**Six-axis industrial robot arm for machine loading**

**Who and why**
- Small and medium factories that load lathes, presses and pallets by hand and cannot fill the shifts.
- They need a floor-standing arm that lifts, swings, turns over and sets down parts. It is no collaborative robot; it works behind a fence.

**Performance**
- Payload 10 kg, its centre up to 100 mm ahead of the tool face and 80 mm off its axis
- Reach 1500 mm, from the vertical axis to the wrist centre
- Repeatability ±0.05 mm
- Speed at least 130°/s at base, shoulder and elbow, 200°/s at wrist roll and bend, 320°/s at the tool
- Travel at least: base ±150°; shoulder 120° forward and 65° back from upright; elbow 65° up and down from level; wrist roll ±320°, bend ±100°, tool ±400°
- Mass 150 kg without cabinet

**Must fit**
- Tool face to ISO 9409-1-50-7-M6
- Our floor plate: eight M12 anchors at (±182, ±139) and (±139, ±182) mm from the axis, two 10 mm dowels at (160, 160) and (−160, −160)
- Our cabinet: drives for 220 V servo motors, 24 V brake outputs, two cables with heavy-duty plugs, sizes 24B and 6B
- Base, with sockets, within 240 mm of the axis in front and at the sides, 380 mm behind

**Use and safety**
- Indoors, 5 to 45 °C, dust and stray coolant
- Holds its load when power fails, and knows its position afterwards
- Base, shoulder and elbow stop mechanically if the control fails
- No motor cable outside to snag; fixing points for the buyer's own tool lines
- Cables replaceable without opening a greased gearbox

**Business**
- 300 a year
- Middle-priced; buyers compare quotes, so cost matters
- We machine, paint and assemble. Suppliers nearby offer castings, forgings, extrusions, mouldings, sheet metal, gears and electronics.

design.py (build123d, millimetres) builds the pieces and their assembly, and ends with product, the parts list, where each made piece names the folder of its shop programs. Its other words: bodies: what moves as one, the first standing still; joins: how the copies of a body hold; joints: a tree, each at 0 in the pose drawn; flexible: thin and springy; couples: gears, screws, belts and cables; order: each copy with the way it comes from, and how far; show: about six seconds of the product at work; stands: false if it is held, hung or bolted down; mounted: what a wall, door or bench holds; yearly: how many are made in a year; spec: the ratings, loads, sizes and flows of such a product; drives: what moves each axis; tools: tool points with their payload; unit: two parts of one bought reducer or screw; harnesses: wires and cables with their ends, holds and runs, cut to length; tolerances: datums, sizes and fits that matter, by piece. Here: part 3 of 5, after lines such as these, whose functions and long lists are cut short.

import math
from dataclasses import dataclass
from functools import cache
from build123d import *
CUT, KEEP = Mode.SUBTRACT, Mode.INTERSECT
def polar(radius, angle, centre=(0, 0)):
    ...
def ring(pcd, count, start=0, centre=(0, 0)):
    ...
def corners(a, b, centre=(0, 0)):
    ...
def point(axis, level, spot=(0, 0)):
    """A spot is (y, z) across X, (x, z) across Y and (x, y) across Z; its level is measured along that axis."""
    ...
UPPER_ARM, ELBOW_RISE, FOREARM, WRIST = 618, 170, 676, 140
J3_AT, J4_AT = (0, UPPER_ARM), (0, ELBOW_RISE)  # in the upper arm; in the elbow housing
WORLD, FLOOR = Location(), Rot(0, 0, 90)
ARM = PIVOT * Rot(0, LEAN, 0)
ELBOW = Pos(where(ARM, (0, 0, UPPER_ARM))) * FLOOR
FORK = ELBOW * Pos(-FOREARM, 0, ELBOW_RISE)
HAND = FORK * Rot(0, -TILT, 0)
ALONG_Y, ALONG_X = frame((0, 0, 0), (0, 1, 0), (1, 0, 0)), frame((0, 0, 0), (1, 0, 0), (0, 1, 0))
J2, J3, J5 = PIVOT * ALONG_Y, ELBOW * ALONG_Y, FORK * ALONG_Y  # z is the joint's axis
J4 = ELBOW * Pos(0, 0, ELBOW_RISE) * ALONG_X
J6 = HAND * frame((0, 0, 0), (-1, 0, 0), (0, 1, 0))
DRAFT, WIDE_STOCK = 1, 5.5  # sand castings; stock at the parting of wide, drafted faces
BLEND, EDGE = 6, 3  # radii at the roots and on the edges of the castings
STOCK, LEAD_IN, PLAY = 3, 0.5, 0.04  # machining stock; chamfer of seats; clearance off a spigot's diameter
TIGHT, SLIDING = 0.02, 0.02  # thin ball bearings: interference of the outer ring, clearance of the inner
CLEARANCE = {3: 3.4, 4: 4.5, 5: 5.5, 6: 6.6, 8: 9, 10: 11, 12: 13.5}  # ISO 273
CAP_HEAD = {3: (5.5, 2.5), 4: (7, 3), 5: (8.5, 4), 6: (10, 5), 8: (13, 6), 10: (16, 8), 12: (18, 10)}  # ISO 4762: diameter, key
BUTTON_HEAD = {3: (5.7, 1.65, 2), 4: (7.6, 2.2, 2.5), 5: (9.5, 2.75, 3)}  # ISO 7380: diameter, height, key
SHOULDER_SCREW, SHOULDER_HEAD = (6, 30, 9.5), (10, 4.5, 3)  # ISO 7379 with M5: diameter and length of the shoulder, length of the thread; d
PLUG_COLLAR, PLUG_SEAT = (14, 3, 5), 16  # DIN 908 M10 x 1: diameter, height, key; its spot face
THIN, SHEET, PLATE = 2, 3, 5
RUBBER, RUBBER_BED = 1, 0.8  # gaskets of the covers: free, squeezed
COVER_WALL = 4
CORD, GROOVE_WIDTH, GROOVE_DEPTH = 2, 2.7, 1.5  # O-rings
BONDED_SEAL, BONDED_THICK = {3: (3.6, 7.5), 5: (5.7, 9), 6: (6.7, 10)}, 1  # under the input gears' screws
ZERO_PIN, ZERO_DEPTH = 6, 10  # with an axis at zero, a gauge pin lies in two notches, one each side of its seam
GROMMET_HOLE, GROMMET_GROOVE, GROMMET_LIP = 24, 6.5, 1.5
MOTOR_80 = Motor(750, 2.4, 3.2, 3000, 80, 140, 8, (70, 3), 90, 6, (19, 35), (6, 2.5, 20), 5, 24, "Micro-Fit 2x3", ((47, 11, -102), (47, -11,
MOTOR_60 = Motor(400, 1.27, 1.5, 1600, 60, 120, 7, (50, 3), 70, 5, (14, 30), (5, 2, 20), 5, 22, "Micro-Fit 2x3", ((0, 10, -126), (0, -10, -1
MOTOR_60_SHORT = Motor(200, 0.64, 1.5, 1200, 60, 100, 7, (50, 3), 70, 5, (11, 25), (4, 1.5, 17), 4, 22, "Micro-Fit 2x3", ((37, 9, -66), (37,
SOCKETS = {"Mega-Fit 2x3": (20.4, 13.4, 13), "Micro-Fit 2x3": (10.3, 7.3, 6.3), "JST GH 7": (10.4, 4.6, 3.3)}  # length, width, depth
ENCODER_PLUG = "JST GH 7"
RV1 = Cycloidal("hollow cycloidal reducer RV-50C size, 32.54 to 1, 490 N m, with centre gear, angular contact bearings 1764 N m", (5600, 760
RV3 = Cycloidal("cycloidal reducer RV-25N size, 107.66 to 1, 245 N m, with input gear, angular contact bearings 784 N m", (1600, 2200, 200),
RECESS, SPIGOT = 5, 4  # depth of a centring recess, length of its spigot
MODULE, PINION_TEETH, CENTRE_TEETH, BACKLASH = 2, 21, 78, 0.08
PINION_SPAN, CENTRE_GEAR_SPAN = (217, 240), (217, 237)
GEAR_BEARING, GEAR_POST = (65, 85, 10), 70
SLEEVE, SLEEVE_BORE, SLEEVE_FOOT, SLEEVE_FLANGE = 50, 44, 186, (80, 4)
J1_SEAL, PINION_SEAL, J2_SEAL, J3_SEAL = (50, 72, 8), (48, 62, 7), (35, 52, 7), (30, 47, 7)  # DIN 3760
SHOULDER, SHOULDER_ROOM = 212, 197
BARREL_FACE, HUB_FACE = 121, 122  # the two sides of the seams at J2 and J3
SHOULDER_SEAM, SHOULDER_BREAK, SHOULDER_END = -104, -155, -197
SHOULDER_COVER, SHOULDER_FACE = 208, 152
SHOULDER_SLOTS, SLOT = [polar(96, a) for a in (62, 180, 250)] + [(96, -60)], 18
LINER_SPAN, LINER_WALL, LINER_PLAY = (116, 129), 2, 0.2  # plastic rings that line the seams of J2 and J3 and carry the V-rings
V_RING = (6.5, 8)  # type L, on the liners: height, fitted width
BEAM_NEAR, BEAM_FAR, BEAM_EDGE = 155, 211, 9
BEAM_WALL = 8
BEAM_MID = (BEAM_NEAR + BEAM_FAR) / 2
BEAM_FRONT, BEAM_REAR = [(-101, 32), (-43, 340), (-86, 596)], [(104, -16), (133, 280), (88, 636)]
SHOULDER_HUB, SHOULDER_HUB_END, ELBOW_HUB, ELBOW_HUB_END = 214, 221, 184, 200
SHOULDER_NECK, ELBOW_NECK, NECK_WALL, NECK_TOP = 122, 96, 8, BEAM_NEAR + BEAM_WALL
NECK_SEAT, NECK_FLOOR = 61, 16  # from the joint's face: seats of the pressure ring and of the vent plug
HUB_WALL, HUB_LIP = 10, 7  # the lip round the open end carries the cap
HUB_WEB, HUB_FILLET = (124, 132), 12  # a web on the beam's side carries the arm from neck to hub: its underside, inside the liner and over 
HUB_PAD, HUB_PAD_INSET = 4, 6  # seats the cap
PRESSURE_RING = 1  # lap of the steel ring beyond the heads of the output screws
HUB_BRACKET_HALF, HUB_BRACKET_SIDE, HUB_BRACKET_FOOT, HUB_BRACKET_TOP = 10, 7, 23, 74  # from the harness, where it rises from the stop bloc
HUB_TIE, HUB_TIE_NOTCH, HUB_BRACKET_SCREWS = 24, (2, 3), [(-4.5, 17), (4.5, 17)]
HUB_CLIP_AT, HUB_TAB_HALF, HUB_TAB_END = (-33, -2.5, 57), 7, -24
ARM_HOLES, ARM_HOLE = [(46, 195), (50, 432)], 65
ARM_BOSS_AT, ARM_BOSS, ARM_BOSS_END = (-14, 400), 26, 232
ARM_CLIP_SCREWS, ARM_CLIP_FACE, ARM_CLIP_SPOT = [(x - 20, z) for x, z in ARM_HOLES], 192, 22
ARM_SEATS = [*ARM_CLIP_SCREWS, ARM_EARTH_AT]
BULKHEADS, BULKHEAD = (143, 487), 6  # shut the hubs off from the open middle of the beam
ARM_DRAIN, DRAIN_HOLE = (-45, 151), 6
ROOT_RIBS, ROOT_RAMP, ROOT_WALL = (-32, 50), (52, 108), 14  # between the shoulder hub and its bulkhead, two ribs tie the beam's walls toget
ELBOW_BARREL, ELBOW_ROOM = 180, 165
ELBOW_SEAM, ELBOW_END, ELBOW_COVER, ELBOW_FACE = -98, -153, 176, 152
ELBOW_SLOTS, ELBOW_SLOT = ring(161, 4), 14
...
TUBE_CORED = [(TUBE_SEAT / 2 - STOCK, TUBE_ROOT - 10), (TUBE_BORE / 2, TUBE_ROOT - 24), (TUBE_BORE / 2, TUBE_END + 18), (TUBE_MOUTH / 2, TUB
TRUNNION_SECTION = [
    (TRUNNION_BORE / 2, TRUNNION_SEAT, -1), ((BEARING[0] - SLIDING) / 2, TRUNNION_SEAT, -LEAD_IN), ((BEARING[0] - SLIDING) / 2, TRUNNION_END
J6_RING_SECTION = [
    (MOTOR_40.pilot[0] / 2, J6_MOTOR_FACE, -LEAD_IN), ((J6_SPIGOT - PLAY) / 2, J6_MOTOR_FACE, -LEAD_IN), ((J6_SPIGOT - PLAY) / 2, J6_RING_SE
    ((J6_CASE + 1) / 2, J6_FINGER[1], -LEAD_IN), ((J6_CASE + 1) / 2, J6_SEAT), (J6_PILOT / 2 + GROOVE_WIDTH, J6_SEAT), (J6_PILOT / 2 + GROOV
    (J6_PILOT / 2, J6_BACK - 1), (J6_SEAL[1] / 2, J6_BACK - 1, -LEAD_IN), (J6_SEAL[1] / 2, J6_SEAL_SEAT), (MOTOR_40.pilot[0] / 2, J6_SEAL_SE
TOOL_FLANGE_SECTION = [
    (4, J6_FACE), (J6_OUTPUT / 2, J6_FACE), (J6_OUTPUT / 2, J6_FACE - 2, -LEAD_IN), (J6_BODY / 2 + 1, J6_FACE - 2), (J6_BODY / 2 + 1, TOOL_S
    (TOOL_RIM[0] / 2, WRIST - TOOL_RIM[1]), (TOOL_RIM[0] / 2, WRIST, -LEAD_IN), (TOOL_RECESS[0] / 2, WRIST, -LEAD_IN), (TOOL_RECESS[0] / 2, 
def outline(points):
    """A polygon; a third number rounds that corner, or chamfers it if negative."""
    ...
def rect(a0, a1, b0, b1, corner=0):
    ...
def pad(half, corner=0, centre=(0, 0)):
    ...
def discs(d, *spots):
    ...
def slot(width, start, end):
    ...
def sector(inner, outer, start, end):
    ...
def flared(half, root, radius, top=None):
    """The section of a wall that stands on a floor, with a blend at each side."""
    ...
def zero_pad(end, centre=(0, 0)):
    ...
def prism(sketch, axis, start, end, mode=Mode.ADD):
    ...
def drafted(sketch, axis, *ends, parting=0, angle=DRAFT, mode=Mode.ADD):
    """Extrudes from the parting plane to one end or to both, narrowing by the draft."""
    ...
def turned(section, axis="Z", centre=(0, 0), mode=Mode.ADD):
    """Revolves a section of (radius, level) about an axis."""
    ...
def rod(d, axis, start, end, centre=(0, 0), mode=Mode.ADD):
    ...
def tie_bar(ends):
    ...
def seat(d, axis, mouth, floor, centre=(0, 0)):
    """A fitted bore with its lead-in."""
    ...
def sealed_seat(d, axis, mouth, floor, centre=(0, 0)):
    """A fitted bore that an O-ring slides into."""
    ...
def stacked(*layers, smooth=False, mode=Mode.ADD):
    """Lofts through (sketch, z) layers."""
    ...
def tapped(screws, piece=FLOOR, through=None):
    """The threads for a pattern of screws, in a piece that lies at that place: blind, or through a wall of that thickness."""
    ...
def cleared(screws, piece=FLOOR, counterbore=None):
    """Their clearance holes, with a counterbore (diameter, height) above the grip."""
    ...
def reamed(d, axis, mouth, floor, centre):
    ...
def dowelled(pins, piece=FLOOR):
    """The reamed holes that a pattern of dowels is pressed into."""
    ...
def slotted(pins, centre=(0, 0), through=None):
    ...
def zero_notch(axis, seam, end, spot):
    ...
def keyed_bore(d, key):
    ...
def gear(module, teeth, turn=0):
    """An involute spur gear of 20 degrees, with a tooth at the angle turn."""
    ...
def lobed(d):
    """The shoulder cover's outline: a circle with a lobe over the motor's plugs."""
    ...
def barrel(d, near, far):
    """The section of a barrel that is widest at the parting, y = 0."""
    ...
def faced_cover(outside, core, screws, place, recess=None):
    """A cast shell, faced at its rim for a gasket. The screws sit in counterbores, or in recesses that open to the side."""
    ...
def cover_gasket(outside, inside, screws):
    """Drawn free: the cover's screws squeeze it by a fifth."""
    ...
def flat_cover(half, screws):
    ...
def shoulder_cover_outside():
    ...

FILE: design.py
@cache
def shoulder_cover_core():
    top = SHOULDER_SEAM - SHOULDER_END - COVER_WALL
    with BuildPart() as core:
        stacked((lobed(SHOULDER_COVER - 2.5 * COVER_WALL), -STOCK), (lobed(SHOULDER_COVER - 3 - 2 * COVER_WALL), SHOULDER_SEAM - SHOULDER_BREAK - 1), (lobed(SHOULDER_FACE - COVER_WALL), top))
        for x, y in SHOULDER_SLOTS:
            prism(slot(SLOT + 2 * COVER_WALL, (x, y), (1.3 * x, 1.3 * y)), "Z", -STOCK, top, CUT)
    return core.part


def make_shoulder_cover():
    return faced_cover(shoulder_cover_outside(), shoulder_cover_core(), SHOULDER_COVER_SCREWS, SHOULDER_LID, SLOT)


def make_shoulder_cover_gasket():
    return cover_gasket(lobed(SHOULDER_COVER - 1), lobed(SHOULDER_ROOM - 2), SHOULDER_COVER_SCREWS)


# ======== Upper arm


def beam(inset=0):
    """The bowed beam between the hubs."""
    front, rear = [(x + inset, z) for x, z in BEAM_FRONT], [(x - inset, z) for x, z in BEAM_REAR]
    with BuildSketch() as sketch:
        with BuildLine():
            ThreePointArc(*front)
            Line(front[-1], rear[-1])
            ThreePointArc(*rear)
            Line(rear[0], front[0])
        make_face()
    return sketch.sketch


@cache
def upper_arm_outside():
    """The casting as it leaves the sand, parted in the middle of the beam."""
    rise = math.tan(math.radians(DRAFT))
    with BuildPart() as arm:
        drafted(beam(), "Y", BEAM_NEAR, BEAM_FAR, parting=BEAM_MID, angle=2 * DRAFT)
        fillet([e for e in arm.edges() if e.length > UPPER_ARM / 2 and abs(e.center().Y - BEAM_MID) > 1], BEAM_EDGE)
        turned([(0, ELBOW_HUB_END - 12), (ELBOW_HUB / 2 - 16, ELBOW_HUB_END - 12), (ELBOW_HUB / 2 + 7, BEAM_FAR + 1), (0, BEAM_FAR + 1)], "Y", J3_AT, CUT)  # the beam's back steps down to the elbow hub
        for joint in ARM_ENDS:
            centre, r, end, tip, mouth = joint.centre, joint.hub / 2, joint.end, joint.unit.face - SPIGOT - STOCK, HUB_FACE - STOCK
            turned([(0, tip), (joint.neck / 2 - 0.8, tip), (joint.neck / 2, mouth), (r - (BEAM_MID - mouth) * rise, mouth), (r, BEAM_MID), (r - (end - BEAM_MID) * rise, end, 5),
                    (r - HUB_PAD_INSET, end), (r - HUB_PAD_INSET - 1, end + HUB_PAD + STOCK), (0, end + HUB_PAD + STOCK)], "Y", centre)
            add(hub_blend(centre, r))
            drafted(Pos(centre) * stop_lug(joint), "Y", joint.deck + STOP_GAP, parting=HUB_WEB[0])
            drafted(zero_pad(joint, centre), "Y", mouth, BEAM_MID + 5, parting=BEAM_MID)
        turned([(0, BEAM_FAR - 2), (ARM_BOSS / 2 + 1, BEAM_FAR - 2), (ARM_BOSS / 2, ARM_BOSS_END + STOCK), (0, ARM_BOSS_END + STOCK)], "Y", ARM_BOSS_AT)
    return arm.part


def stop_lug(joint):
    root = joint.neck / 2 - 1
    with BuildSketch() as lug:
        Circle(root)
        add(sector(root - 5, joint.tip, *joint.lug))
        fillet([lug.vertices().sort_by_distance((*polar(root, angle), 0))[0] for angle in joint.lug], joint.radii[0] - root)
    return lug.sketch


def hub_blend(centre, r):
    with BuildPart() as blend:
        turned([(r - 3, BEAM_NEAR - 22), (r + 1, BEAM_NEAR - 2, 18), (r + 26, BEAM_NEAR + 1), (r - 3, BEAM_NEAR + 1)], "Y", centre)
        drafted(beam(BEAM_EDGE - 1), "Y", HUB_FACE, parting=BEAM_NEAR + 2, angle=3, mode=KEEP)
    return blend.part


def hub_room(joint):
    """The room under a hub's cap, the curved slot round its neck, and the ring that the liner runs in."""
    wall, neck, lip, well = joint.hub / 2 - HUB_WALL, joint.neck / 2, joint.opening / 2, joint.unit.recess / 2 - 2
    roof, ledge, floor = joint.end - BEAM_WALL, joint.unit.face + NECK_SEAT + STOCK, joint.unit.face + NECK_FLOOR + STOCK
    with BuildSketch() as way:
        add(sector(neck, wall - 1, *joint.sweep))
        fillet(way.vertices(), HUB_FILLET)
    with BuildPart() as room:
        turned([(neck, HUB_FACE - 8), (wall, HUB_FACE - 8), (wall, HUB_WEB[1]), (joint.tip, HUB_WEB[1]), (joint.tip, HUB_WEB[0]), (neck, HUB_WEB[0], EDGE)], "Y")
        drafted(stop_lug(joint), "Y", joint.deck + STOP_GAP, parting=HUB_WEB[0], mode=CUT)
        prism(way.sketch, "Y", HUB_FACE - 8, NECK_TOP)
        turned([(0, floor), (well, floor, EDGE), (well, ledge), (neck - NECK_WALL, ledge, EDGE), (neck - NECK_WALL, NECK_TOP), (wall, NECK_TOP), (wall, roof, EDGE), (lip, roof), (lip, joint.end + 10), (0, joint.end + 10)], "Y")
    return Pos(point("Y", 0, joint.centre)) * room.part


def root_rib(top):
    return outline([(BEAM_NEAR, ROOT_RAMP[0]), (NECK_TOP - 1, ROOT_RAMP[0]), (top, ROOT_RAMP[1]), (top, BULKHEADS[0]), (BEAM_NEAR, BULKHEADS[0])])


@cache
def upper_arm_core():
    with BuildPart() as core:
        prism(beam(BEAM_WALL), "Y", BEAM_NEAR + BEAM_WALL, BEAM_FAR - BEAM_WALL)
        fillet([e for e in core.edges() if e.length > UPPER_ARM / 2], 4)
        turned([(0, ELBOW_HUB_END - BEAM_WALL), (ELBOW_HUB / 2, ELBOW_HUB_END - BEAM_WALL), (ELBOW_HUB / 2 + 20, BEAM_FAR), (0, BEAM_FAR)], "Y", J3_AT, CUT)
        for joint in ARM_ENDS:
            add(hub_room(joint))
        for x in ROOT_RIBS:
            prism(root_rib(BEAM_FAR), "X", x - BEAM_WALL / 2, x + BEAM_WALL / 2, CUT)
        prism(root_rib(BEAM_NEAR + ROOT_WALL), "X", *ROOT_RIBS, CUT)
        for spot, z in zip(ARM_GROMMET_SPOTS, BULKHEADS):
            prism(pad((UPPER_ARM, BULKHEAD / 2), 0, (0, z)), "Y", BEAM_NEAR, BEAM_FAR, CUT)
            rod(GROMMET_HOLE, "Z", z - BULKHEAD, z + BULKHEAD, spot)
        prism(discs(ARM_HOLE, *ARM_HOLES), "Y", BEAM_NEAR - 5, BEAM_MID)
        for x, z in ARM_SEATS:
            prism(slot(16, (x, z), (x - 2, z)), "Y", ARM_CLIP_FACE - 2, BEAM_FAR, CUT)
    return core.part


def make_upper_arm():
    with BuildPart() as arm:
        add(upper_arm_outside())
        add(upper_arm_core(), mode=CUT)
        for joint in ARM_ENDS:
            centre, face, spigot, rim, out = joint.centre, joint.unit.face, (joint.unit.recess - PLAY) / 2, joint.liner / 2, joint.hub / 2 + 8
            turned([(0, face - SPIGOT), (spigot - LEAD_IN, face - SPIGOT), (spigot, face - SPIGOT + LEAD_IN), (spigot, face), (rim, face), (rim, HUB_FACE), (out, HUB_FACE), (out, face - 10), (0, face - 10)], "Y", centre, CUT)
            prism(discs(joint.rebate, centre) - discs(joint.liner, centre), "Y", HUB_FACE, BARREL_FACE + V_RING[1], CUT)  # the V-ring's lip runs on this floor
            rod(joint.neck - 2 * NECK_WALL - 3, "Y", face + NECK_SEAT, NECK_TOP, centre, CUT)
            rod(PLUG_SEAT, "Y", face + NECK_FLOOR, NECK_TOP, centre, CUT)
            rod(joint.hub - HUB_PAD_INSET, "Y", joint.end + HUB_PAD, joint.end + 10, centre, CUT)
            zero_notch("Y", HUB_FACE, HUB_FACE + ZERO_DEPTH, joint.notch(centre))
        rod(DRAIN_HOLE, "Y", BEAM_MID, BEAM_FAR + 1, ARM_DRAIN, CUT)
        prism(discs(ARM_CLIP_SPOT, *ARM_SEATS), "Y", ARM_CLIP_FACE - 5, ARM_CLIP_FACE, CUT)
        rod(2 * ARM_BOSS, "Y", ARM_BOSS_END, ARM_BOSS_END + 10, ARM_BOSS_AT, CUT)
        for joint, screws, pin in ((J2_END, J2_ARM_SCREWS, J2_DOWEL), (J3_END, J3_ARM_SCREWS, J3_DOWEL)):
            cleared(screws, ARM)
            slotted(pin, joint.centre)
        for plug in (J2_VENT, J3_VENT):
            tapped(plug, ARM, NECK_FLOOR + SPIGOT)
        for screws in (SHOULDER_CAP_SCREWS, ELBOW_CAP_SCREWS, ARM_CLIP_BOLTS, ARM_EARTH_SCREW, ARM_BOSS_THREAD):
            tapped(screws, ARM)
    return arm.part


def hub_cap(joint, screws):
    with BuildPart() as cap:
        rod(joint.cap, "Z", RUBBER_BED, RUBBER_BED + THIN)
        cleared(screws, screws.place)
    return cap.part


def make_shoulder_cap():
    return hub_cap(J2_END, SHOULDER_CAP_SCREWS)


def make_shoulder_cap_gasket():
    return cover_gasket(discs(J2_END.cap), discs(J2_END.opening), SHOULDER_CAP_SCREWS)


def make_elbow_cap():
    return hub_cap(J3_END, ELBOW_CAP_SCREWS)


def make_elbow_cap_gasket():
    return cover_gasket(discs(J3_END.cap), discs(J3_END.opening), ELBOW_CAP_SCREWS)


def hub_bracket_upright():
    """The part between the two bends: a post with notches for a cable tie, and an arm toward the axis."""
    half, end, arm = HUB_BRACKET_HALF, HUB_CLIP_AT[0] - HUB_TAB_HALF, HUB_CLIP_AT[2] + SHEET
    post = outline([(half, 2 * SHEET), (half, HUB_BRACKET_TOP, 2 * half), (end, HUB_BRACKET_TOP, EDGE), (end, arm), (-half, arm, BLEND), (-half, 2 * SHEET)])
    return post - [pad(HUB_TIE_NOTCH, 1, (side * half, HUB_TIE)) for side in (-1, 1)]

@cache
def make_hub_cable_bracket():
    """Stands on a horn of the stop block and carries the harness through the hub's slot, clear of all that turns."""
    near, far, (x, _, top) = HUB_BRACKET_SIDE, HUB_BRACKET_SIDE + SHEET, HUB_CLIP_AT
    with BuildPart() as bracket:
        prism(hub_bracket_upright(), "Y", near, far)
        prism(outline([(near, 3 * SHEET), (near, 0, 2 * SHEET), (HUB_BRACKET_FOOT, 0), (HUB_BRACKET_FOOT, SHEET), (far, SHEET, SHEET), (far, 3 * SHEET)]), "X", -HUB_BRACKET_HALF, HUB_BRACKET_HALF)
        prism(outline([(far, top + 2 * SHEET), (far, top - SHEET, 2 * SHEET), (HUB_TAB_END, top - SHEET), (HUB_TAB_END, top), (near, top, SHEET), (near, top + 2 * SHEET)]), "X", x - HUB_TAB_HALF, x + HUB_TAB_HALF)
        cleared(J2_BRACKET_SCREWS, HUB_BRACKETS[J2_END])
        tapped(J2_CLIP_SCREW, HUB_BRACKETS[J2_END], SHEET)
    return bracket.part


def pressure_ring_place(joint):
    return ARM * Pos(point("Y", joint.unit.face + NECK_SEAT, joint.centre)) * ALONG_Y


def pressure_ring(joint, screws):
    """Spreads the load of the output screws' heads over the casting."""
    pcd, width = 2 * math.dist(screws.spots[0], joint.centre), CAP_HEAD[screws.d][0] + 2 * PRESSURE_RING
    with BuildPart() as washer:
        rod(pcd + width, "Z", 0, SHEET)
        rod(pcd - width - 2 * SHEET, "Z", 0, SHEET, mode=CUT)
        cleared(screws, pressure_ring_place(joint))
    return washer.part


def make_j2_pressure_ring():
    return pressure_ring(J2_END, J2_ARM_SCREWS)


def make_j3_pressure_ring():
    return pressure_ring(J3_END, J3_ARM_SCREWS)


def stop_section(joint):
    unit, (inner, outer) = joint.unit, joint.radii
    return [(unit.pilot / 2, unit.flange, -LEAD_IN), (outer, unit.flange, -LEAD_IN), (outer, HORN_TOP), (inner, HORN_TOP), (inner, unit.front + 1), (unit.pilot / 2, unit.front + 1)]


def stop_block(joint, ring_screws, deck_screws, buffer_screws, bracket_screws):
    """Its ring is centred on the reducer's case and held by all the case screws."""
    place, across = STOP_PLACES[joint], (joint.neck / 2, joint.room / 2)
    with BuildPart() as block:
        turned(stop_section(joint))
        prism(sector(*across, joint.foot, 360 - joint.foot), "Z", joint.unit.flange + STOP_RING, HORN_TOP, CUT)
        prism(sector(*across, joint.post, 360 - joint.post), "Z", joint.deck, HORN_TOP, CUT)
        prism(sector(*across, -joint.gap, joint.gap), "Z", joint.saddle, HORN_TOP, CUT)
        cleared(ring_screws, place)
        cleared(deck_screws, place, (deck_screws.counterbore, HORN_TOP))
        prism(discs(SHOULDER_SCREW[0], *buffer_screws.spots), "Z", buffer_screws.level, joint.deck, CUT)
        tapped(buffer_screws, place)
        tapped(bracket_screws, place)
    return block.part


def make_j2_stop_block():
    return stop_block(J2_END, J2_CASE_SCREWS, J2_STOP_SCREWS, J2_BUFFER_SCREWS, J2_BRACKET_SCREWS)


def make_j3_stop_block():
    return stop_block(J3_END, J3_CASE_SCREWS, J3_STOP_SCREWS, J3_BUFFER_SCREWS, J3_BRACKET_SCREWS)


def buffer_slot(joint, cutter=0):
    radius, angle = joint.peg
    return slot(BUFFER_SLOT - cutter, *[polar(radius, side * (joint.post + BUFFER_ANGLE / 2 - angle)) for side in (-1, 1)])


def stop_buffer(joint):
    outer = joint.radii[1]
    with BuildPart() as buffer:
        prism(sector(*joint.radii, -BUFFER_ANGLE / 2, BUFFER_ANGLE / 2), "Z", joint.deck, HORN_TOP)
        turned(corners(BUFFER_REBATE, BUFFER_REBATE, (outer, HORN_TOP)), mode=CUT)
        prism(buffer_slot(joint), "Z", joint.deck, HORN_TOP, CUT)
    return buffer.part


@cache
def make_j2_buffer():
    return stop_buffer(J2_END)


@cache
def make_j3_buffer():
    return stop_buffer(J3_END)


def buffer_places(joint):
    return [STOP_PLACES[joint] * Rot(0, 0, side * (joint.post + BUFFER_ANGLE / 2)) for side in (-1, 1)]


def liner_section(joint):
    (foot, top), r, collar = LINER_SPAN, joint.liner / 2, (joint.liner_seat - LINER_PLAY) / 2
    return [(r - LINER_WALL, foot, 2), (collar, foot, -LEAD_IN), (collar, BARREL_FACE), (r, BARREL_FACE), (r, top, -LEAD_IN), (r - LINER_WALL, top, 1)]


def seam_liner(joint):
    with BuildPart() as liner:
        turned(liner_section(joint))
    return liner.part


def make_j2_liner():
    return seam_liner(J2_END)


def make_j3_liner():
    return seam_liner(J3_END)


# ======== Elbow


def tongued(half, tongue, end, corner):
    """A square about J4 with a tongue below it, over the J4 motor."""
    right = [(tongue, end, 5), (tongue, -half, 3), (half, -half, corner), (half, half, corner)]
    return outline(right + [(-y, *rest) for y, *rest in right[::-1]])


def earth_ears(play=0):
    return Sketch() + [slot(EARTH_EAR + 2 * play, (side * EARTH_EAR_AT, 0), (side * CASE_HALF, 0)) for side in (-1, 1)]


def elbow_duct(wall=0):
    x0, x1, z0, z1 = DUCT
    with BuildPart() as duct:
        prism(outline([(0, z0 - 5), (DUCT_SIDE - wall, z0 - 5), (DUCT_SIDE - wall, z1 - wall, 55 - wall), (0, z1 - wall + 3)]), "X", x0 - 5, x1 + 5)
        drafted(rect(x0 + wall, x1 - wall, z0 + wall, z1 + 20, 8), "Y", DUCT_SIDE + 1, mode=KEEP)
    return duct.part


@cache
def elbow_outside():
    """The casting as it leaves the sand, parted on y = 0."""
    flat, side, crown, roof = CASE_HALF - CASE_CHAMFER, CASE_HIGH - CASE_CHAMFER, CASE_HIGH + 1, ELBOW_RISE + CASE_HIGH
    right = [(flat, -CASE_HIGH, 5), (CASE_HALF, -side, 5), (CASE_HALF, side, 5), (flat, CASE_HIGH, 5)]
    with BuildPart() as elbow:
        prism(Pos(J4_AT) * outline([(0, -crown), *right, (0, crown), *[(-y, *rest) for y, *rest in right[::-1]]]), "X", NOSE_ROOT - 4, CASE_REAR + 8)
        turned([(0, NOSE_ROOT - 2), (NOSE / 2 - 2, NOSE_ROOT - 2), (97, NOSE_BLEND), (97, CASE_REAR + 8), (0, CASE_REAR + 8)], "X", J4_AT, KEEP)
        turned([(0, NOSE_FACE - 8), (NOSE / 2 - 0.5, NOSE_FACE - 8), (NOSE / 2 - 0.5, NOSE_ROOT + 4), (0, NOSE_ROOT + 4)], "X", J4_AT)
        with BuildPart() as neck:
            drafted(outline(NECK), "Y", -NECK_HALF, NECK_HALF)
            fillet([e for e in neck.edges() if abs(e.center().Y) > NECK_HALF - 1 and e.center().X < NECK[1][0]], BLEND)
        drafted(rect(-36, 36, 70, 104), "Y", 2 - flat, flat - 2)  # closes the crevice between box and barrel
        turned(barrel(ELBOW_BARREL, ELBOW_SEAM - STOCK, BARREL_FACE + STOCK), "Y")
        with BuildPart():  # blends the neck into the barrel
            revolve(Rot(0, 0, -90) * flared(NECK_HALF, ELBOW_BARREL / 2 - 1, BLEND + 2), Axis.Y)
            drafted(outline([(NECK[0][0] + BLEND, NECK[0][1]), (NECK[1][0] + BLEND, NECK[1][1]), (0, 0), (0, NECK[0][1])]), "Y", -flat, flat, mode=KEEP)
        add(elbow_duct())
        drafted(zero_pad(J3_END), "Y", BARREL_FACE + STOCK, -5)
        drafted(pad([half + 1 for half in HATCH_HALF], 6, HATCH_AT), "Y", HATCH_FACE + STOCK, parting=CASE_HALF - 3, angle=3)
        for x in TOP_BARS:
            with BuildPart():
                drafted(Pos(x, 0) * flared(TOP_BAR[0] / 2 + 1, roof + 1, BLEND, TOP_BAR[2] + STOCK) + pad((TOP_BAR[0], 3), 0, (x, roof - 3)), "Y", -flat, flat)
                prism(flared(TOP_BAR[1] / 2, roof, BLEND, TOP_BAR[2] + 2 * STOCK), "X", x - 2 * TOP_BAR[0], x + 2 * TOP_BAR[0], KEEP)
        drafted(rect(NOSE_FACE - STOCK - 1, CASE_REAR + STOCK + 0.5, -200, 300), "Y", -130, 130, mode=KEEP)
    return elbow.part


@cache
def elbow_core():
    r, front, back = ELBOW_ROOM / 2, J4_WALL + STOCK, CASE_REAR - REAR_WALL
    motor_wall, seat_wall = J3_MOTOR_FACE - STOCK, RV3.seat + STOCK
    with BuildPart() as core:
        prism(pad((CASE_HALF - LIGHT_WALL, CASE_HIGH - LIGHT_WALL), -13, J4_AT), "X", front, back)
        turned([(0, front), (84, front), (92, front + 8), (92, back), (0, back)], "X", J4_AT, KEEP)
        prism(outline([(-107, 110), (-84, 10), (0, 0), (83, 5), (back, 66), (back, 110)]), "Y", -REAR_WINDOW[1] - 1, REAR_WINDOW[1] + 1)
        prism(Pos(J4_AT) * tongued(*REAR_WINDOW, 5), "X", back - 5, CASE_REAR + 10)
        turned([(0, NOSE_FACE - 10), (NOSE_BORE / 2 - WIDE_STOCK, NOSE_FACE - 10), (NOSE_BORE / 2 - WIDE_STOCK, J4_SEAT - STOCK, 3), (J4_BODY / 2 - STOCK, J4_SEAT - STOCK), (J4_BODY / 2 - STOCK, front + 1), (0, front + 1)], "X", J4_AT)
        add(elbow_duct(LIGHT_WALL))
        rod(ELBOW_ROOM + 1, "Y", motor_wall, RV3.seat, mode=CUT)
        rod(ELBOW_BARREL - 3, "Y", RV3.seat - 5, RV3.front, mode=CUT)
        prism(rect(-30, 30, J4_MOTOR_FLOOR, 100), "Y", motor_wall - 10, REAR_WINDOW[1])
        turned([(0, ELBOW_SEAM - 10), (r, ELBOW_SEAM - 10), (r, motor_wall, 4), (15, motor_wall), (15, J3_WALL), (RV3.pilot / 2 - STOCK, J3_WALL), (RV3.pilot / 2 - STOCK, seat_wall),
                (r, seat_wall, 4), (r, BARREL_FACE + 10), (0, BARREL_FACE + 10)], "Y")
        for x, z in ELBOW_SLOTS:
            prism(slot(14, (x, z), (1.05 * x, 1.05 * z)), "Y", ELBOW_SEAM - 12, ELBOW_SEAM + 18, CUT)
        prism(pad(HATCH_WINDOW, 8, HATCH_AT), "Y", CASE_HALF - 10, HATCH_FACE + 10)
        prism(Pos(J4_AT) * earth_ears(), "X", back, CASE_REAR + STOCK + 1, CUT)
        tie_bar(DUCT_BAR)
    return core.part


def make_elbow_housing():
    with BuildPart() as elbow:
        add(elbow_outside())
        add(elbow_core(), mode=CUT)
        prism(rect(NOSE_FACE, CASE_REAR, -ELBOW_BARREL, TOP_BAR[2]), "Y", ELBOW_SEAM, BARREL_FACE, KEEP)
        rod(RV3.outside + 2, "Y", RV3.seat, RV3.seat + 10, mode=CUT)
        sealed_seat(RV3.pilot, "Y", RV3.seat, RV3.back - 1)
        seat(J3_SEAL[1], "Y", J3_WALL, J3_WALL - J3_SEAL[2] - 1)
        rod(RV3.input + 7, "Y", J3_MOTOR_FACE, J3_WALL, mode=CUT)
        rod(MOTOR_80.pcd + 32, "Y", J3_MOTOR_FACE - 10, J3_MOTOR_FACE, mode=CUT)
        seat(MOTOR_80.pilot[0], "Y", J3_MOTOR_FACE, J3_MOTOR_FACE + MOTOR_80.pilot[1] + 1)
        seat(J3_END.liner_seat, "Y", BARREL_FACE, LINER_SPAN[0])
        zero_notch("Y", BARREL_FACE, BARREL_FACE - ZERO_DEPTH, J3_END.notch())
        prism(slot(ZERO_PIN, (ROOT_FLANGE / 2, ELBOW_RISE), (NOSE, ELBOW_RISE)), "X", NOSE_FACE, NOSE_FACE + ZERO_DEPTH, CUT)  # zero notch
        prism(pad([half + 5 for half in HATCH_HALF], 0, HATCH_AT), "Y", HATCH_FACE, HATCH_FACE + 10, CUT)
        seat(NOSE_BORE, "X", NOSE_FACE, J4_SEAT, J4_AT)
        seat(J4_BODY, "X", J4_SEAT, J4_WALL, J4_AT)
        rod(J4_BACK_FACE, "X", J4_WALL, J4_WALL + 6, J4_AT, CUT)
        for screws in (J3_CASE_SCREWS, J3_STOP_SCREWS, J3_MOTOR_SCREWS, ELBOW_COVER_SCREWS, ELBOW_EARTH_SCREWS, TOP_BAR_THREADS, J4_CASE_SCREWS):
            tapped(screws, ELBOW)
        tapped(J4_POST_STUDS, ELBOW, J4_WALL - J4_SEAT)
        tapped(REAR_COVER_SCREWS, ELBOW, REAR_WALL)
        tapped(HATCH_SCREWS, ELBOW, HATCH_FACE - CASE_HALF + LIGHT_WALL)
        tapped(J3_PLUG, ELBOW, J3_WALL - J3_MOTOR_FACE)
    return elbow.part


@cache
def elbow_cover_outside():
    top = ELBOW_SEAM - ELBOW_END
    with BuildPart() as cover:
        turned([(0, -STOCK), (ELBOW_COVER / 2, -STOCK), (ELBOW_COVER / 2 - 2, top - 17, 4), (ELBOW_FACE / 2, top, 3), (0, top)])
    return cover.part


@cache
def elbow_cover_core():
    top = ELBOW_SEAM - ELBOW_END - COVER_WALL
    with BuildPart() as core:
        turned([(0, -STOCK), (ELBOW_COVER / 2 - COVER_WALL - 1, -STOCK), (ELBOW_COVER / 2 - COVER_WALL - 2, top - 14, 3), (ELBOW_FACE / 2 - 2, top, 3), (0, top)])
        for x, y in ELBOW_SLOTS:
            prism(slot(ELBOW_SLOT + 2 * COVER_WALL, (x, y), (1.3 * x, 1.3 * y)), "Z", -STOCK, top, CUT)
    return core.part


def make_elbow_cover():
    return faced_cover(elbow_cover_outside(), elbow_cover_core(), ELBOW_COVER_SCREWS, ELBOW_LID, ELBOW_SLOT)


def make_elbow_cover_gasket():
    return cover_gasket(discs(ELBOW_COVER - 1), discs(ELBOW_ROOM - 1), ELBOW_COVER_SCREWS)


@cache
def rear_cover_outside():
    with BuildPart() as cover:
        drafted(tongued(*REAR_COVER, 20), "Z", REAR_COVER_DEPTH, parting=-STOCK, angle=2)
        fillet(cover.faces().sort_by(Axis.Z)[-1].edges(), 3)
    return cover.part


@cache
def rear_cover_core():
    half, tongue, end = REAR_COVER
    with BuildPart() as core:
        prism(tongued(half - 5, tongue - 5, end + 5, 15), "Z", -STOCK, REAR_COVER_DEPTH - COVER_WALL)
        fillet(core.faces().sort_by(Axis.Z)[-1].edges(), 2.5)
        prism(discs(18, *REAR_COVER_SCREWS.spots), "Z", -STOCK, REAR_COVER_DEPTH, CUT)
    return core.part


def make_rear_cover():
    return faced_cover(rear_cover_outside(), rear_cover_core(), REAR_COVER_SCREWS, REAR_LID)


def make_rear_cover_gasket():
    half, tongue, end = REAR_COVER
    return cover_gasket(tongued(half - 0.5, tongue - 0.5, end + 0.5, 20), tongued(*REAR_WINDOW, 5) + slot(EARTH_EAR, (-EARTH_EAR_AT, 0), (EARTH_EAR_AT, 0)), REAR_COVER_SCREWS)


def make_belt_hatch():
    return flat_cover(HATCH_HALF, HATCH_SCREWS)


def make_belt_hatch_gasket():
    return cover_gasket(pad(HATCH_HALF, 5), pad(HATCH_WINDOW, 8), HATCH_SCREWS)


def make_j4_hub():
    with BuildPart() as hub:
        turned(J4_HUB_SECTION)
        cleared(J4_HUB_SCREWS, J4)
        tapped(TUBE_SCREWS, J4, J4_HUB_BACK - TUBE_ROOT)
        slotted(J4_DOWEL, through=J4_HUB_SCREWS.grip)
        dowelled(TUBE_DOWEL, J4)
    return hub.part


def make_j4_cable_sleeve():
    with BuildPart() as sleeve:
        turned(J4_SLEEVE_SECTION)
    return sleeve.part


def grooves(belt, teeth, first):
    tip = belt.radius(teeth) - belt.land
    width, depth = belt.groove
    with BuildSketch() as sketch:
        with PolarLocations(tip, teeth, first):
            SlotOverall(2 * depth, width)
    return sketch.sketch


J4_FIRST_GROOVE = -90 - J4_BELT.first_groove(on_motor=False)


def make_j4_reducer_pulley():  # HTD 5M
    with BuildPart() as pulley:
        turned(J4_PULLEY_SECTION)
        prism(grooves(J4_BELT, J4_BELT.driven, J4_FIRST_GROOVE), "Z", J4_END - 1, J4_PULLEY_END, CUT)
        cleared(J4_PULLEY_SCREWS, J4)
    return pulley.part


def make_j4_motor_plate():
    with BuildPart() as plate:
        prism(tongued(J4_PLATE_HALF, 31, -J4_BELT.centres - 30.5, 6), "Z", 0, PLATE)
        rod(J4_CABLE_HOLE, "Z", 0, PLATE, mode=CUT)
        prism(earth_ears(2), "Z", 0, PLATE, CUT)
        rod(MOTOR_60.pilot[0] + 0.4, "Z", 0, PLATE, (0, -J4_BELT.centres), CUT)
        for x, y in J4_POSTS:
            prism(slot(CLEARANCE[5], (x, y - BELT_SLOT), (x, y + BELT_SLOT)), "Z", 0, PLATE, CUT)
        tapped(J4_MOTOR_SCREWS, J4_MOUNT, PLATE)
    return plate.part


def j4_bracket_bar():
    return rect(-J4_PLATE_HALF, J4_PLATE_HALF, J4_PLATE_HALF - 16, J4_PLATE_HALF, 6)


def tie_slots(level):
    return pad((1.5, 4), 0, (-7, level)) + pad((1.5, 4), 0, (7, level))


def make_j4_cable_bracket():
    low = J4_TONGUE_LOW
    with BuildPart() as bracket:
        prism(outline([(J4_PLATE_HALF, 0), (low, 0, 2 * THIN), (low, J4_TONGUE), (low + THIN, J4_TONGUE), (low + THIN, THIN, THIN), (J4_PLATE_HALF, THIN)]), "X", -J4_TONGUE_HALF, J4_TONGUE_HALF)
        prism(j4_bracket_bar(), "Z", 0, THIN)
        prism(tie_slots(J4_TONGUE - J4_TIE), "Y", low, low + THIN, CUT)
        cleared(J4_BRACKET_SCREWS, J4_MOUNT * Pos(0, 0, PLATE))
    return bracket.part


# ======== Forearm and wrist


def make_forearm_tube():
    with BuildPart() as tube:
        turned(TUBE_SECTION + TUBE_CORED)
        zero_notch("Z", TUBE_ROOT, TUBE_ROOT - TUBE_FLANGE, (ROOT_FLANGE / 2, 0))
        slotted(TUBE_DOWEL)
        slotted(FORK_DOWEL)
        cleared(TUBE_SCREWS, J4)
        cleared(FORK_SCREWS, J4)
    return tube.part


def keyhole(radius, half, length, corner=6):
    with BuildSketch() as sketch:
        waist = math.sqrt(radius**2 - half**2)
        with BuildLine():
            ThreePointArc((waist, half), (-radius, 0), (waist, -half))
            Polyline((waist, -half), (length, -half), (length, half), (waist, half))
        make_face()
        fillet(sketch.vertices().group_by(Axis.X)[-1], corner)
        fillet(sketch.vertices().group_by(Axis.X)[0], 15)
    return sketch.sketch


@cache
def fork_outside():
    """The casting as it leaves the sand, parted on z = 0."""
    side, r = CHEEK_FACE + STOCK, WRIST_BARREL / 2
    with BuildPart() as fork:
        prism(keyhole(r, CHEEK_HIGH, CHEEK_END + 10), "Y", -side - 1, side + 1)
        drafted(rect(-2 * r, CHEEK_END + 1, -side, side), "Z", -r - 1, r + 1, mode=KEEP)
        turned([(0, FLARE_START - 20), (CHEEK_HIGH - 3, FLARE_START - 20), (FORK_FLANGE / 2, CHEEK_END - 3, 30), (FORK_FLANGE / 2, FORK_BACK + 8), (0, FORK_BACK + 8)], "X")
        drafted(outline([(-2 * r, -2 * side), (FORK_BACK + STOCK + 1, -2 * side), (FORK_BACK + STOCK + 1, 2 * side), (-2 * r, 2 * side), (-2 * r, GAP_HALF), (GAP_END, GAP_HALF, 8), (GAP_END, -GAP_HALF, 8), (-2 * r, -GAP_HALF)]),
                "Z", -side, side, mode=KEEP)
    return fork.part


@cache
def fork_core():
    start, end, high = FORK_ROOM
    out, motor = CHEEK_FACE + 8, J5_BELT.centres
    with BuildPart() as core:
        prism(rect(FORK_LEDGE, CHEEK_FACE - 14, -high, high, 6), "X", start, end)
        rod(TUBE_MOUTH + 4, "X", end - 5, FORK_BACK + 10)
        prism(rect(motor - 34, motor + 40, -32, 32, 4), "Y", -out, 0)
        prism(rect(motor + 46, end - 2, -32, 32, 4), "Y", -out, 0)
        prism(rect(start + 2, end - 2, -34, 34, 6), "Y", 0, out)
        prism(rect(52, GAP_END + 2, -40, 40, 6), "Y", -out, -GAP_HALF - 7)
        prism(rect(48, start + 10, -33, 33, 6), "Y", GAP_HALF + 7, out)
        prism(rect(10, 60, -32, 32), "Y", BEARING_END + 1, out)
        turned([(0, -out), (J5_FLANGE[0] / 2 - STOCK, -out), (J5_FLANGE[0] / 2 - STOCK, J5_SEAT - STOCK), (J5_BODY / 2 - STOCK, J5_SEAT - STOCK), (J5_BODY / 2 - STOCK, -30), (BEARING_SHOULDER / 2 - STOCK, 30),
                (BEARING_SHOULDER / 2 - STOCK, BEARING_SEAT + STOCK), (BEARING[1] / 2 - STOCK, BEARING_SEAT + STOCK), (BEARING[1] / 2 - STOCK, out), (0, out)], "Y")
        for x, z in (WRIST_CLIP_SCREW, WRIST_EARTH_AT):
            prism(slot(14, (x, z), (x, math.copysign(high, z))), "Y", WRIST_CLIP_FACE - 16, WRIST_CLIP_FACE + 2, CUT)
        tie_bar(FORK_BAR)
    return core.part


J5_PLATE_POCKETS = [(J5_BELT.centres - 35, J5_BELT.centres + 35, -34, 34), (J5_BELT.centres - 20, J5_BELT.centres + 28, -45.5, 45.5)]


def make_wrist_fork():
    with BuildPart() as fork:
        add(fork_outside())
        add(fork_core(), mode=CUT)
        prism(rect(-WRIST_BARREL, FORK_BACK, -CHEEK_FACE, CHEEK_FACE), "Z", -FORK_FLANGE, FORK_FLANGE, KEEP)
        seat(TUBE_SPIGOT, "X", FORK_BACK, FORK_BACK - RECESS)
        rod(J5_FLANGE[0] + 1, "Y", -CHEEK_FACE, J5_SEAT, mode=CUT)
        seat(J5_BODY, "Y", J5_SEAT, -HAND_HALF)
        for pocket in J5_PLATE_POCKETS:
            prism(rect(*pocket, 5.5), "Y", -CHEEK_FACE, J5_MOTOR_FACE, CUT)
        prism(discs(COIL_ROOM) + [slot(RETAINER_EAR + 2, (0.8 * x, 0.8 * z), (x, z)) for x, z in RETAINER_SCREWS.spots], "Y", RETAINER_SEAT, CHEEK_FACE, CUT)
        seat(BEARING[1] - BEARING_TIGHT, "Y", RETAINER_SEAT, BEARING_SEAT)
        rod(BEARING_SHOULDER, "Y", HAND_HALF, BEARING_SEAT, mode=CUT)
        prism(discs(WRIST_CLIP_SPOT, WRIST_CLIP_SCREW, WRIST_EARTH_AT), "Y", WRIST_CLIP_FACE, CHEEK_FACE, CUT)
        zero_notch("Y", HAND_HALF, CHEEK_FACE, J5_NOTCH)
        dowelled(FORK_DOWEL, FORK)
        for screws in (FORK_SCREWS, NEAR_COVER_SCREWS, FAR_COVER_SCREWS, RETAINER_SCREWS, WRIST_CLIP_BOLT, WRIST_EARTH_SCREW):
            tapped(screws, FORK)
        tapped(J5_CASE_SCREWS, FORK, -J5_SEAT - HAND_HALF)
        tapped(J5_PLATE_BOLTS, FORK, FORK_LEDGE - J5_MOTOR_FACE + 1)
    return fork.part


@cache
def wrist_cover_outside():
    with BuildPart() as cover:
        drafted(keyhole(WRIST_BARREL / 2 - 0.5, CHEEK_HIGH - 0.5, CHEEK_END - 0.5), "Z", WRIST_COVER_RIM, parting=-STOCK, angle=3)
        fillet(cover.faces().sort_by(Axis.Z)[-1].edges(), 2)
        stacked((keyhole(*KEYHOLE_FOOT), WRIST_COVER_RIM), (keyhole(*KEYHOLE_TOP), WRIST_COVER_HEIGHT))
        fillet(cover.faces().sort_by(Axis.Z)[-1].edges(), 4)
    return cover.part


@cache
def wrist_cover_core():
    with BuildPart() as core:
        stacked((keyhole(*[size + 3 for size in KEYHOLE_FOOT]), -STOCK), (keyhole(*[size - 2 for size in KEYHOLE_TOP]), WRIST_COVER_HEIGHT - COVER_WALL))
    return core.part


def make_wrist_cover():
    return faced_cover(wrist_cover_outside(), wrist_cover_core(), NEAR_COVER_SCREWS, WRIST_LIDS[0])


@cache
def make_wrist_cover_gasket():
    return cover_gasket(keyhole(WRIST_BARREL / 2 - 1, CHEEK_HIGH - 1, CHEEK_END - 1), keyhole(*[size + 3 for size in KEYHOLE_FOOT]), NEAR_COVER_SCREWS)


@cache
def tilting_body_outside():
    """The casting as it leaves the sand, parted through J5 and J6."""
    side, r, end = HAND_HALF + STOCK, WRIST_BARREL / 2, J6_RING_SEAT + STOCK
    with BuildPart() as body:
        rod(WRIST_BARREL, "Y", -side - 1, side + 1)
        drafted(pad((2 * r, side)), "Z", -r - 1, r + 1, mode=KEEP)
        with BuildPart() as corner:
            drafted(rect(0, HAND_BACK + STOCK, -HAND_CORNER[0] - 1, HAND_CORNER[0] + 1), "Z", -HAND_CORNER[1], HAND_CORNER[1])
            fillet([e for e in corner.edges().filter_by(Axis.X) if abs(e.center().Z) > 1], EDGE + 1)
        turned([(0, -HAND_NOSE[0][1]), *[(radius, -a) for radius, a in HAND_NOSE], (HAND_NOSE[-1][0], -end - 2), (0, -end - 2)], "X")
        drafted(pad((end, 2 * r)), "Z", -r - 1, r + 1, mode=KEEP)
    return body.part

@cache
def tilting_body_core():
    r, shoulder = WRIST_BARREL / 2 - LIGHT_WALL, HAND_OPENING / 2 - STOCK
    with BuildPart() as core:
        turned([(0, HAND_WALL + STOCK), (30, HAND_WALL + STOCK), (36, -31), (r, -31, 4), (r, 31, 4), (40, 31), (36, HAND_LEDGE), (shoulder, HAND_LEDGE), (shoulder, HAND_HALF + 8), (0, HAND_HALF + 8)], "Y")
        rod(J6_SPIGOT - 5, "X", -J6_RING_SEAT - 8, -38)
        prism(pad(HAND_WINDOW, 6), "X", 30, HAND_BACK + 8)
    return core.part


def make_tilting_body():
    with BuildPart() as body:
        add(tilting_body_outside())
        add(tilting_body_core(), mode=CUT)
        prism(pad((WRIST_BARREL, WRIST_BARREL)), "X", -J6_RING_SEAT, HAND_BACK, KEEP)
        for side in (-1, 1):
            rod(WRIST_BARREL + 4, "Y", side * HAND_HALF, side * (HAND_HALF + 10), mode=CUT)
        seat(J5_OUTPUT, "Y", -HAND_HALF, J5_FACE)
        seat(BEARING[0], "Y", HAND_HALF, TRUNNION_SEAT)
        rod(HAND_OPENING, "Y", HAND_WALL, HAND_HALF, mode=CUT)
        zero_notch("Y", HAND_HALF, J5_NOTCH_END, J5_NOTCH)
        seat(J6_SPIGOT, "X", -J6_RING_SEAT, 1 - J6_MOTOR_FACE)
        cleared(J5_OUTPUT_SCREWS, HAND)
        tapped(J6_RING_SCREWS, HAND)
        tapped(HAND_CAP_SCREWS, HAND)
        tapped(TRUNNION_SCREWS, HAND, TRUNNION_SEAT - HAND_LEDGE)
        slotted(J5_DOWEL, through=J5_OUTPUT_SCREWS.grip)
        dowelled(RING_DOWEL, HAND)
    return body.part


def make_wrist_cap():
    return flat_cover(HAND_CAP, HAND_CAP_SCREWS)


def make_wrist_cap_gasket():
    return cover_gasket(pad(HAND_CAP, 5), pad(HAND_WINDOW, 6), HAND_CAP_SCREWS)


def make_trunnion():
    with BuildPart() as trunnion:
        turned(TRUNNION_SECTION)
        cleared(TRUNNION_SCREWS, TRUNNION, (TRUNNION_SCREWS.counterbore, TRUNNION_END - BEARING_END))
        tapped(HAND_CLIP_BOLT, TRUNNION)
    return trunnion.part


def make_wrist_bearing_retainer():
    with BuildPart() as retainer:
        prism(discs(COIL_ROOM - 1) + [slot(RETAINER_EAR, (0.8 * x, 0.8 * y), (x, y)) for x, y in RETAINER_SCREWS.spots], "Z", BEARING_END, BEARING_END + THIN)
        rod(RETAINER_BORE, "Z", BEARING_END, BEARING_END + THIN, mode=CUT)
        cleared(RETAINER_SCREWS, J5)
    return retainer.part


def make_j5_motor_plate():
    with BuildPart() as plate:
        prism(pad((31, 31), 5), "Z", 0, PLATE)
        prism(rect(-17, 25, -44.5, 44.5, 5), "Z", 0, PLATE)
        rod(MOTOR_60_SHORT.pilot[0] + 0.4, "Z", 0, PLATE, mode=CUT)
        for x, y in J5_PLATE_SCREWS:
            prism(slot(CLEARANCE[4] + 0.1, (x - 1, y), (x + BELT_SLOT, y)), "Z", 0, PLATE, CUT)
        tapped(J5_MOTOR_SCREWS, J5_MOTOR, PLATE)
    return plate.part


def make_j6_motor_ring():
    with BuildPart() as collar:
        turned(J6_RING_SECTION)
        prism(sector(J6_BODY / 2, J6_RING, J6_FINGER[0], 360 - J6_FINGER[0]), "Z", J6_SEAT, J6_FINGER[1], CUT)
        cleared(J6_RING_SCREWS, J6, (J6_RING_SCREWS.counterbore, 5))
        tapped(J6_CASE_SCREWS, J6)
        tapped(J6_MOTOR_SCREWS, J6)
        slotted(RING_DOWEL)
        zero_notch("Z", J6_FINGER[1], J6_FINGER[1] - ZERO_DEPTH, J6_NOTCH)
    return collar.part


def make_tool_flange():  # ISO 9409-1-50-7-M6
    with BuildPart() as flange:
        turned(TOOL_FLANGE_SECTION)
        cleared(FLANGE_SCREWS, J6, (FLANGE_SCREWS.counterbore, 5))
        tapped(TOOL_THREADS, J6)
        reamed(TOOL_PIN[0], "Z", WRIST, WRIST - TOOL_PIN[1], TOOL_PIN_AT)
        slotted(J6_DOWEL)
        zero_notch("Z", WRIST, TOOL_SKIRT, J6_NOTCH)
    return flange.part


# ======== Bought units and standard parts


def hexagon(across_flats):
    with BuildSketch() as sketch:
        RegularPolygon(across_flats / 2, 6, major_radius=False)
    return sketch.sketch


@cache
def make_screw(kind, d, length):
    with BuildPart() as screw:
        if kind == "ISO7380":
            head, high, key = BUTTON_HEAD[d]
            crown = [(head / 2, 0.2 * high), (0.36 * head, 0.8 * high), (0.7 * key, high)]
        else:
            head, high, key = PLUG_COLLAR if kind == "DIN908" else (CAP_HEAD[d][0], d, CAP_HEAD[d][1])
            crown = [(head / 2, high, -0.1 * high)]
        turned([(0, -length), (d / 2, -length, -0.08 * d), (d / 2, 0), (head / 2, 0), *crown, (0, high)])
        prism(hexagon(key), "Z", high, 0.45 * high, CUT)
    return screw.part


@cache
def make_shoulder_screw():  # ISO 7379
    (d, shoulder, threaded), (head, high, key), r = SHOULDER_SCREW, SHOULDER_HEAD, J2_BUFFER_SCREWS.d / 2
    with BuildPart() as screw:
        turned([(0, -shoulder - threaded), (r, -shoulder - threaded, -0.4), (r, -shoulder), ((d - SLIDING) / 2, -shoulder), ((d - SLIDING) / 2, 0), (head / 2, 0), (head / 2, high, -LEAD_IN), (0, high)])
        prism(hexagon(key), "Z", high, 0.45 * high, CUT)
    return screw.part


def fitted(screws, part=None):
    part = part or make_screw(screws.kind, screws.d, screws.length)
    return [mouth * Pos(0, 0, screws.grip) * part for mouth in screws.mouths(WORLD)]


def socket_plane(motor, k):
    return Plane(motor.sockets[k], x_dir=(0, 1, 0), z_dir=motor.out)


def motor_stations(motor):
    """Where the stator ends and the brake begins, and where the encoder's cap begins."""
    cap = motor.encoder - motor.length
    return round(0.7 * cap), cap


@cache
def make_motor_case(motor):
    half, (brake, cap) = motor.side / 2, motor_stations(motor)
    bolts, drum, shaft = ring(motor.pcd, 4, 45), 0.28 * motor.side, motor.shaft[0] / 2 + 0.1
    with BuildPart() as case:
        prism(pad((half, half), -0.2 * motor.side), "Z", cap, -motor.flange)
        prism(discs(CAP_HEAD[motor.screw][0] + 3, *bolts), "Z", cap, -motor.flange, CUT)
        prism(pad((half, half), -0.1 * motor.side if motor.side > 60 else 2), "Z", -motor.flange, 0)
        turned([(0, -motor.length), (0.36 * motor.side, -motor.length, 0.04 * motor.side), (0.36 * motor.side, cap), (0, cap)])  # encoder cap
        turned([(0, 0), ((motor.pilot[0] - PLAY) / 2, 0), ((motor.pilot[0] - PLAY) / 2, motor.pilot[1], -LEAD_IN), (0, motor.pilot[1])])
        prism(discs(CLEARANCE[motor.screw], *bolts), "Z", -motor.flange, 0, CUT)
        turned([(0, cap - 5), (drum, cap - 5), (drum, cap), (shaft, cap), (shaft, brake - 12), (drum, brake - 12), (drum, brake - 7), (shaft, brake - 7), (shaft, brake), (drum, brake), (drum, -motor.flange - 4),
                (shaft, -motor.flange - 4), (shaft, motor.pilot[1]), (0, motor.pilot[1])], mode=CUT)
        for k, plug in enumerate((motor.plug, ENCODER_PLUG)):
            length, width, depth = SOCKETS[plug]
            extrude(socket_plane(motor, k) * pad((length / 2 + 1.5, width / 2 + 1.5), 1), amount=-max(depth + 3, 0.13 * motor.side, 8))
            extrude(socket_plane(motor, k) * pad((length / 2, width / 2)), amount=-depth, mode=CUT)
    return case.part


def parallel_key(d, key, end):
    width, high, length = key
    prism(slot(width, (0, end - length + width / 2), (0, end - width / 2)), "X", d / 2 - 1, d / 2 + high)


@cache
def make_motor_rotor(motor):
    """Shaft with its key, magnet drum, brake disc and encoder disc."""
    (brake, cap), (d, end) = motor_stations(motor), motor.shaft
    drum, r = 0.28 * motor.side - 0.5, d / 2
    with BuildPart() as rotor:
        turned([(0, cap - 3), (drum, cap - 3), (drum, cap - 2), (r, cap - 2), (r, brake - 11.5), (drum, brake - 11.5), (drum, brake - 7.5), (r, brake - 7.5), (r, brake + 0.2), (drum, brake + 0.2), (drum, -motor.flange - 4.2),
                (r, -motor.flange - 4.2), (r, end, -LEAD_IN), (0, end)])
        parallel_key(d, motor.key, end - 1)
        rod(motor.end_screw, "Z", end - 2.5 * motor.end_screw, end, mode=CUT)
    return rotor.part


def pilot_groove(pilot, level):
    turned(corners(GROOVE_DEPTH, GROOVE_WIDTH / 2, (pilot / 2, level)), mode=CUT)


def make_cycloidal_case(unit, *patterns):
    pilot = (unit.pilot - PLAY) / 2
    with BuildPart() as case:
        turned([(unit.output / 2 + 0.1, unit.back), (pilot, unit.back, -1), (pilot, unit.seat), (unit.outside / 2, unit.seat, -LEAD_IN), (unit.outside / 2, unit.flange, -LEAD_IN), (pilot, unit.flange),
                (pilot, unit.front, -1), (unit.output / 2 + 0.1, unit.front), (unit.output / 2 + 0.1, unit.flange), (unit.output / 2 - 5, unit.flange), (unit.output / 2 - 5, unit.seat), (unit.output / 2 + 0.1, unit.seat)])
        pilot_groove(unit.pilot, unit.seat - 5)
        for screws in patterns:
            cleared(screws, screws.place)
    return case.part


def make_cycloidal_output(unit, screws, pin, place):
    r, bore = (unit.output - PLAY) / 2, unit.input / 2 + 0.5
    neck = min(bore, unit.recess / 2) - 1
    with BuildPart() as output:
        turned([(bore, unit.back), (r, unit.back), (r, unit.seat - 0.1), (r - 5.1, unit.seat - 0.1), (r - 5.1, unit.flange + 0.1), (r, unit.flange + 0.1), (r, unit.face, -LEAD_IN), (unit.recess / 2, unit.face, -LEAD_IN),
                (unit.recess / 2, unit.face - RECESS), (neck, unit.face - RECESS), (neck, unit.flange), (bore, unit.flange)])
        turned(corners(GROOVE_WIDTH / 2, GROOVE_DEPTH, ((unit.face_ring + CORD) / 2, unit.face)), mode=CUT)
        prism(discs(0.2 * unit.output, *ring(0.7 * unit.output, 3, 60)), "Z", unit.back, unit.back + 3, CUT)  # ends of the crank shafts
        tapped(screws, place)
        dowelled(pin, place)
    return output.part


def make_centre_gear():
    low, hub = CENTRE_GEAR_SPAN[0], GEAR_BEARING[1] / 2
    with BuildPart() as wheel:
        prism(gear(MODULE, CENTRE_TEETH, 180 / CENTRE_TEETH), "Z", *CENTRE_GEAR_SPAN)
        turned([(hub + 8, low), (68, low), (68, low + 12, 3), (hub + 8, low + 12, 3)], mode=CUT)
        seat(GEAR_BEARING[1] - TIGHT, "Z", low, low + GEAR_BEARING[2])
        rod(GEAR_BEARING[1] - 5, "Z", low, low + GEAR_BEARING[2] + 1.5, mode=CUT)
        rod(RV1.input, "Z", CENTRE_GEAR_SPAN[1], RV1.flange - 0.5)
        rod(SLEEVE + 3, "Z", CENTRE_GEAR_SPAN[0], RV1.flange, mode=CUT)
    return wheel.part


def make_input_gear(unit, motor, screw):
    d, end = motor.shaft
    tip = end + screw.grip - BONDED_THICK
    with BuildPart() as wheel:
        turned([(0, motor.pilot[1] + 1), (unit.input / 2 - 1, motor.pilot[1] + 1), (unit.input / 2, motor.pilot[1] + 3), (unit.input / 2, end + 8, -2), (7, end + 8), (7, tip), (0, tip)])
        prism(gear(1.5, 12), "Z", tip - 12, tip)
        prism(keyed_bore(d, motor.key), "Z", 0, end, CUT)
        rod(CLEARANCE[screw.d], "Z", end, tip, mode=CUT)
    return wheel.part


def make_j4_reducer_case():
    front, bore = J4_FACE + 4, J4_SHAFT / 2 + 0.3
    with BuildPart() as case:
        turned([(bore, J4_BACK), ((J4_BODY - PLAY) / 2, J4_BACK, -1), ((J4_BODY - PLAY) / 2, J4_SEAT), (J4_FLANGE[0] / 2, J4_SEAT), (J4_FLANGE[0] / 2, J4_SEAT - J4_FLANGE[1]), (J4_BEARING / 2, J4_SEAT - J4_FLANGE[1]), (J4_BEARING / 2, front, -1),
                (J4_OUTPUT / 2 + 0.2, front), (J4_OUTPUT / 2 + 0.2, J4_SEAT - 2), (bore, J4_SEAT - 2)])
        cleared(J4_CASE_SCREWS, J4)
    return case.part


def make_j4_reducer_output():
    with BuildPart() as output:
        turned([(J4_SHAFT / 2 + 0.3, J4_SEAT - 2.2), ((J4_OUTPUT - PLAY) / 2, J4_SEAT - 2.2), ((J4_OUTPUT - PLAY) / 2, J4_FACE, -LEAD_IN), (J4_SHAFT / 2 + 0.3, J4_FACE)])
        prism(discs(J4_HUB_SCREWS.d, *J4_HUB_SCREWS.spots), "Z", J4_FACE, J4_FACE + J4_OUTPUT_THREAD, CUT)
        dowelled(J4_DOWEL, J4)
    return output.part


def make_j4_reducer_input():
    with BuildPart() as shaft:
        turned([(J4_BORE / 2, J4_END), ((J4_INPUT - PLAY) / 2, J4_END), ((J4_INPUT - PLAY) / 2, J4_BACK + 0.4), (J4_SHAFT / 2, J4_BACK + 0.4), (J4_SHAFT / 2, J4_FACE + 1), (J4_BORE / 2, J4_FACE + 1)])
        prism(discs(J4_PULLEY_SCREWS.d, *J4_PULLEY_SCREWS.spots), "Z", J4_END - J4_INPUT_THREAD, J4_END, CUT)
    return shaft.part


def make_j5_reducer_case():
    bore, outer = J5_SHAFT / 2 + 0.1, J5_SEAT - J5_FLANGE[1]
    with BuildPart() as case:
        turned([(bore, J5_BACK), (J5_BODY / 2 - 2, J5_BACK, -1), (J5_BODY / 2 - 2, outer), (J5_FLANGE[0] / 2, outer), (J5_FLANGE[0] / 2, J5_SEAT), ((J5_BODY - PLAY) / 2, J5_SEAT), ((J5_BODY - PLAY) / 2, -GAP_HALF, -LEAD_IN),
                (J5_OUTPUT / 2 + 0.2, -GAP_HALF), (J5_OUTPUT / 2 + 0.2, outer), (bore, outer)])
        cleared(J5_CASE_SCREWS, J5)
    return case.part


def make_j5_reducer_output():
    r, back = (J5_OUTPUT - PLAY) / 2, J5_SEAT - J5_FLANGE[1] + 0.2
    with BuildPart() as output:
        turned([(0, J5_FACE), (r, J5_FACE, -LEAD_IN), (r, back), (r - 1.5, back), (r - 1.5, J5_SEAT + 4), (0, J5_SEAT + 4)])
        tapped(J5_OUTPUT_SCREWS, J5)
        dowelled(J5_DOWEL, J5)
    return output.part


def make_j5_reducer_input():
    with BuildPart() as shaft:
        rod(J5_OUTPUT - 3.4, "Z", J5_SEAT - J5_FLANGE[1] + 0.3, J5_SEAT + 2)
        rod(J5_SHAFT, "Z", J5_END, J5_SEAT)
        parallel_key(J5_SHAFT, J5_KEY, J5_BACK - 1)
    return shaft.part


def make_j6_reducer_case():
    with BuildPart() as case:
        turned([(J6_OUTPUT / 2 + 0.2, J6_BACK), ((J6_PILOT - PLAY) / 2, J6_BACK, -LEAD_IN), ((J6_PILOT - PLAY) / 2, J6_SEAT), (J6_CASE / 2, J6_SEAT), (J6_CASE / 2, J6_CASE_END, -LEAD_IN), (J6_BODY / 2, J6_CASE_END),
                (J6_BODY / 2, J6_FACE - 3, -LEAD_IN), (J6_OUTPUT / 2 + 0.2, J6_FACE - 3)])
        cleared(J6_CASE_SCREWS, J6, (J6_CASE_SCREWS.counterbore, 5))
    return case.part
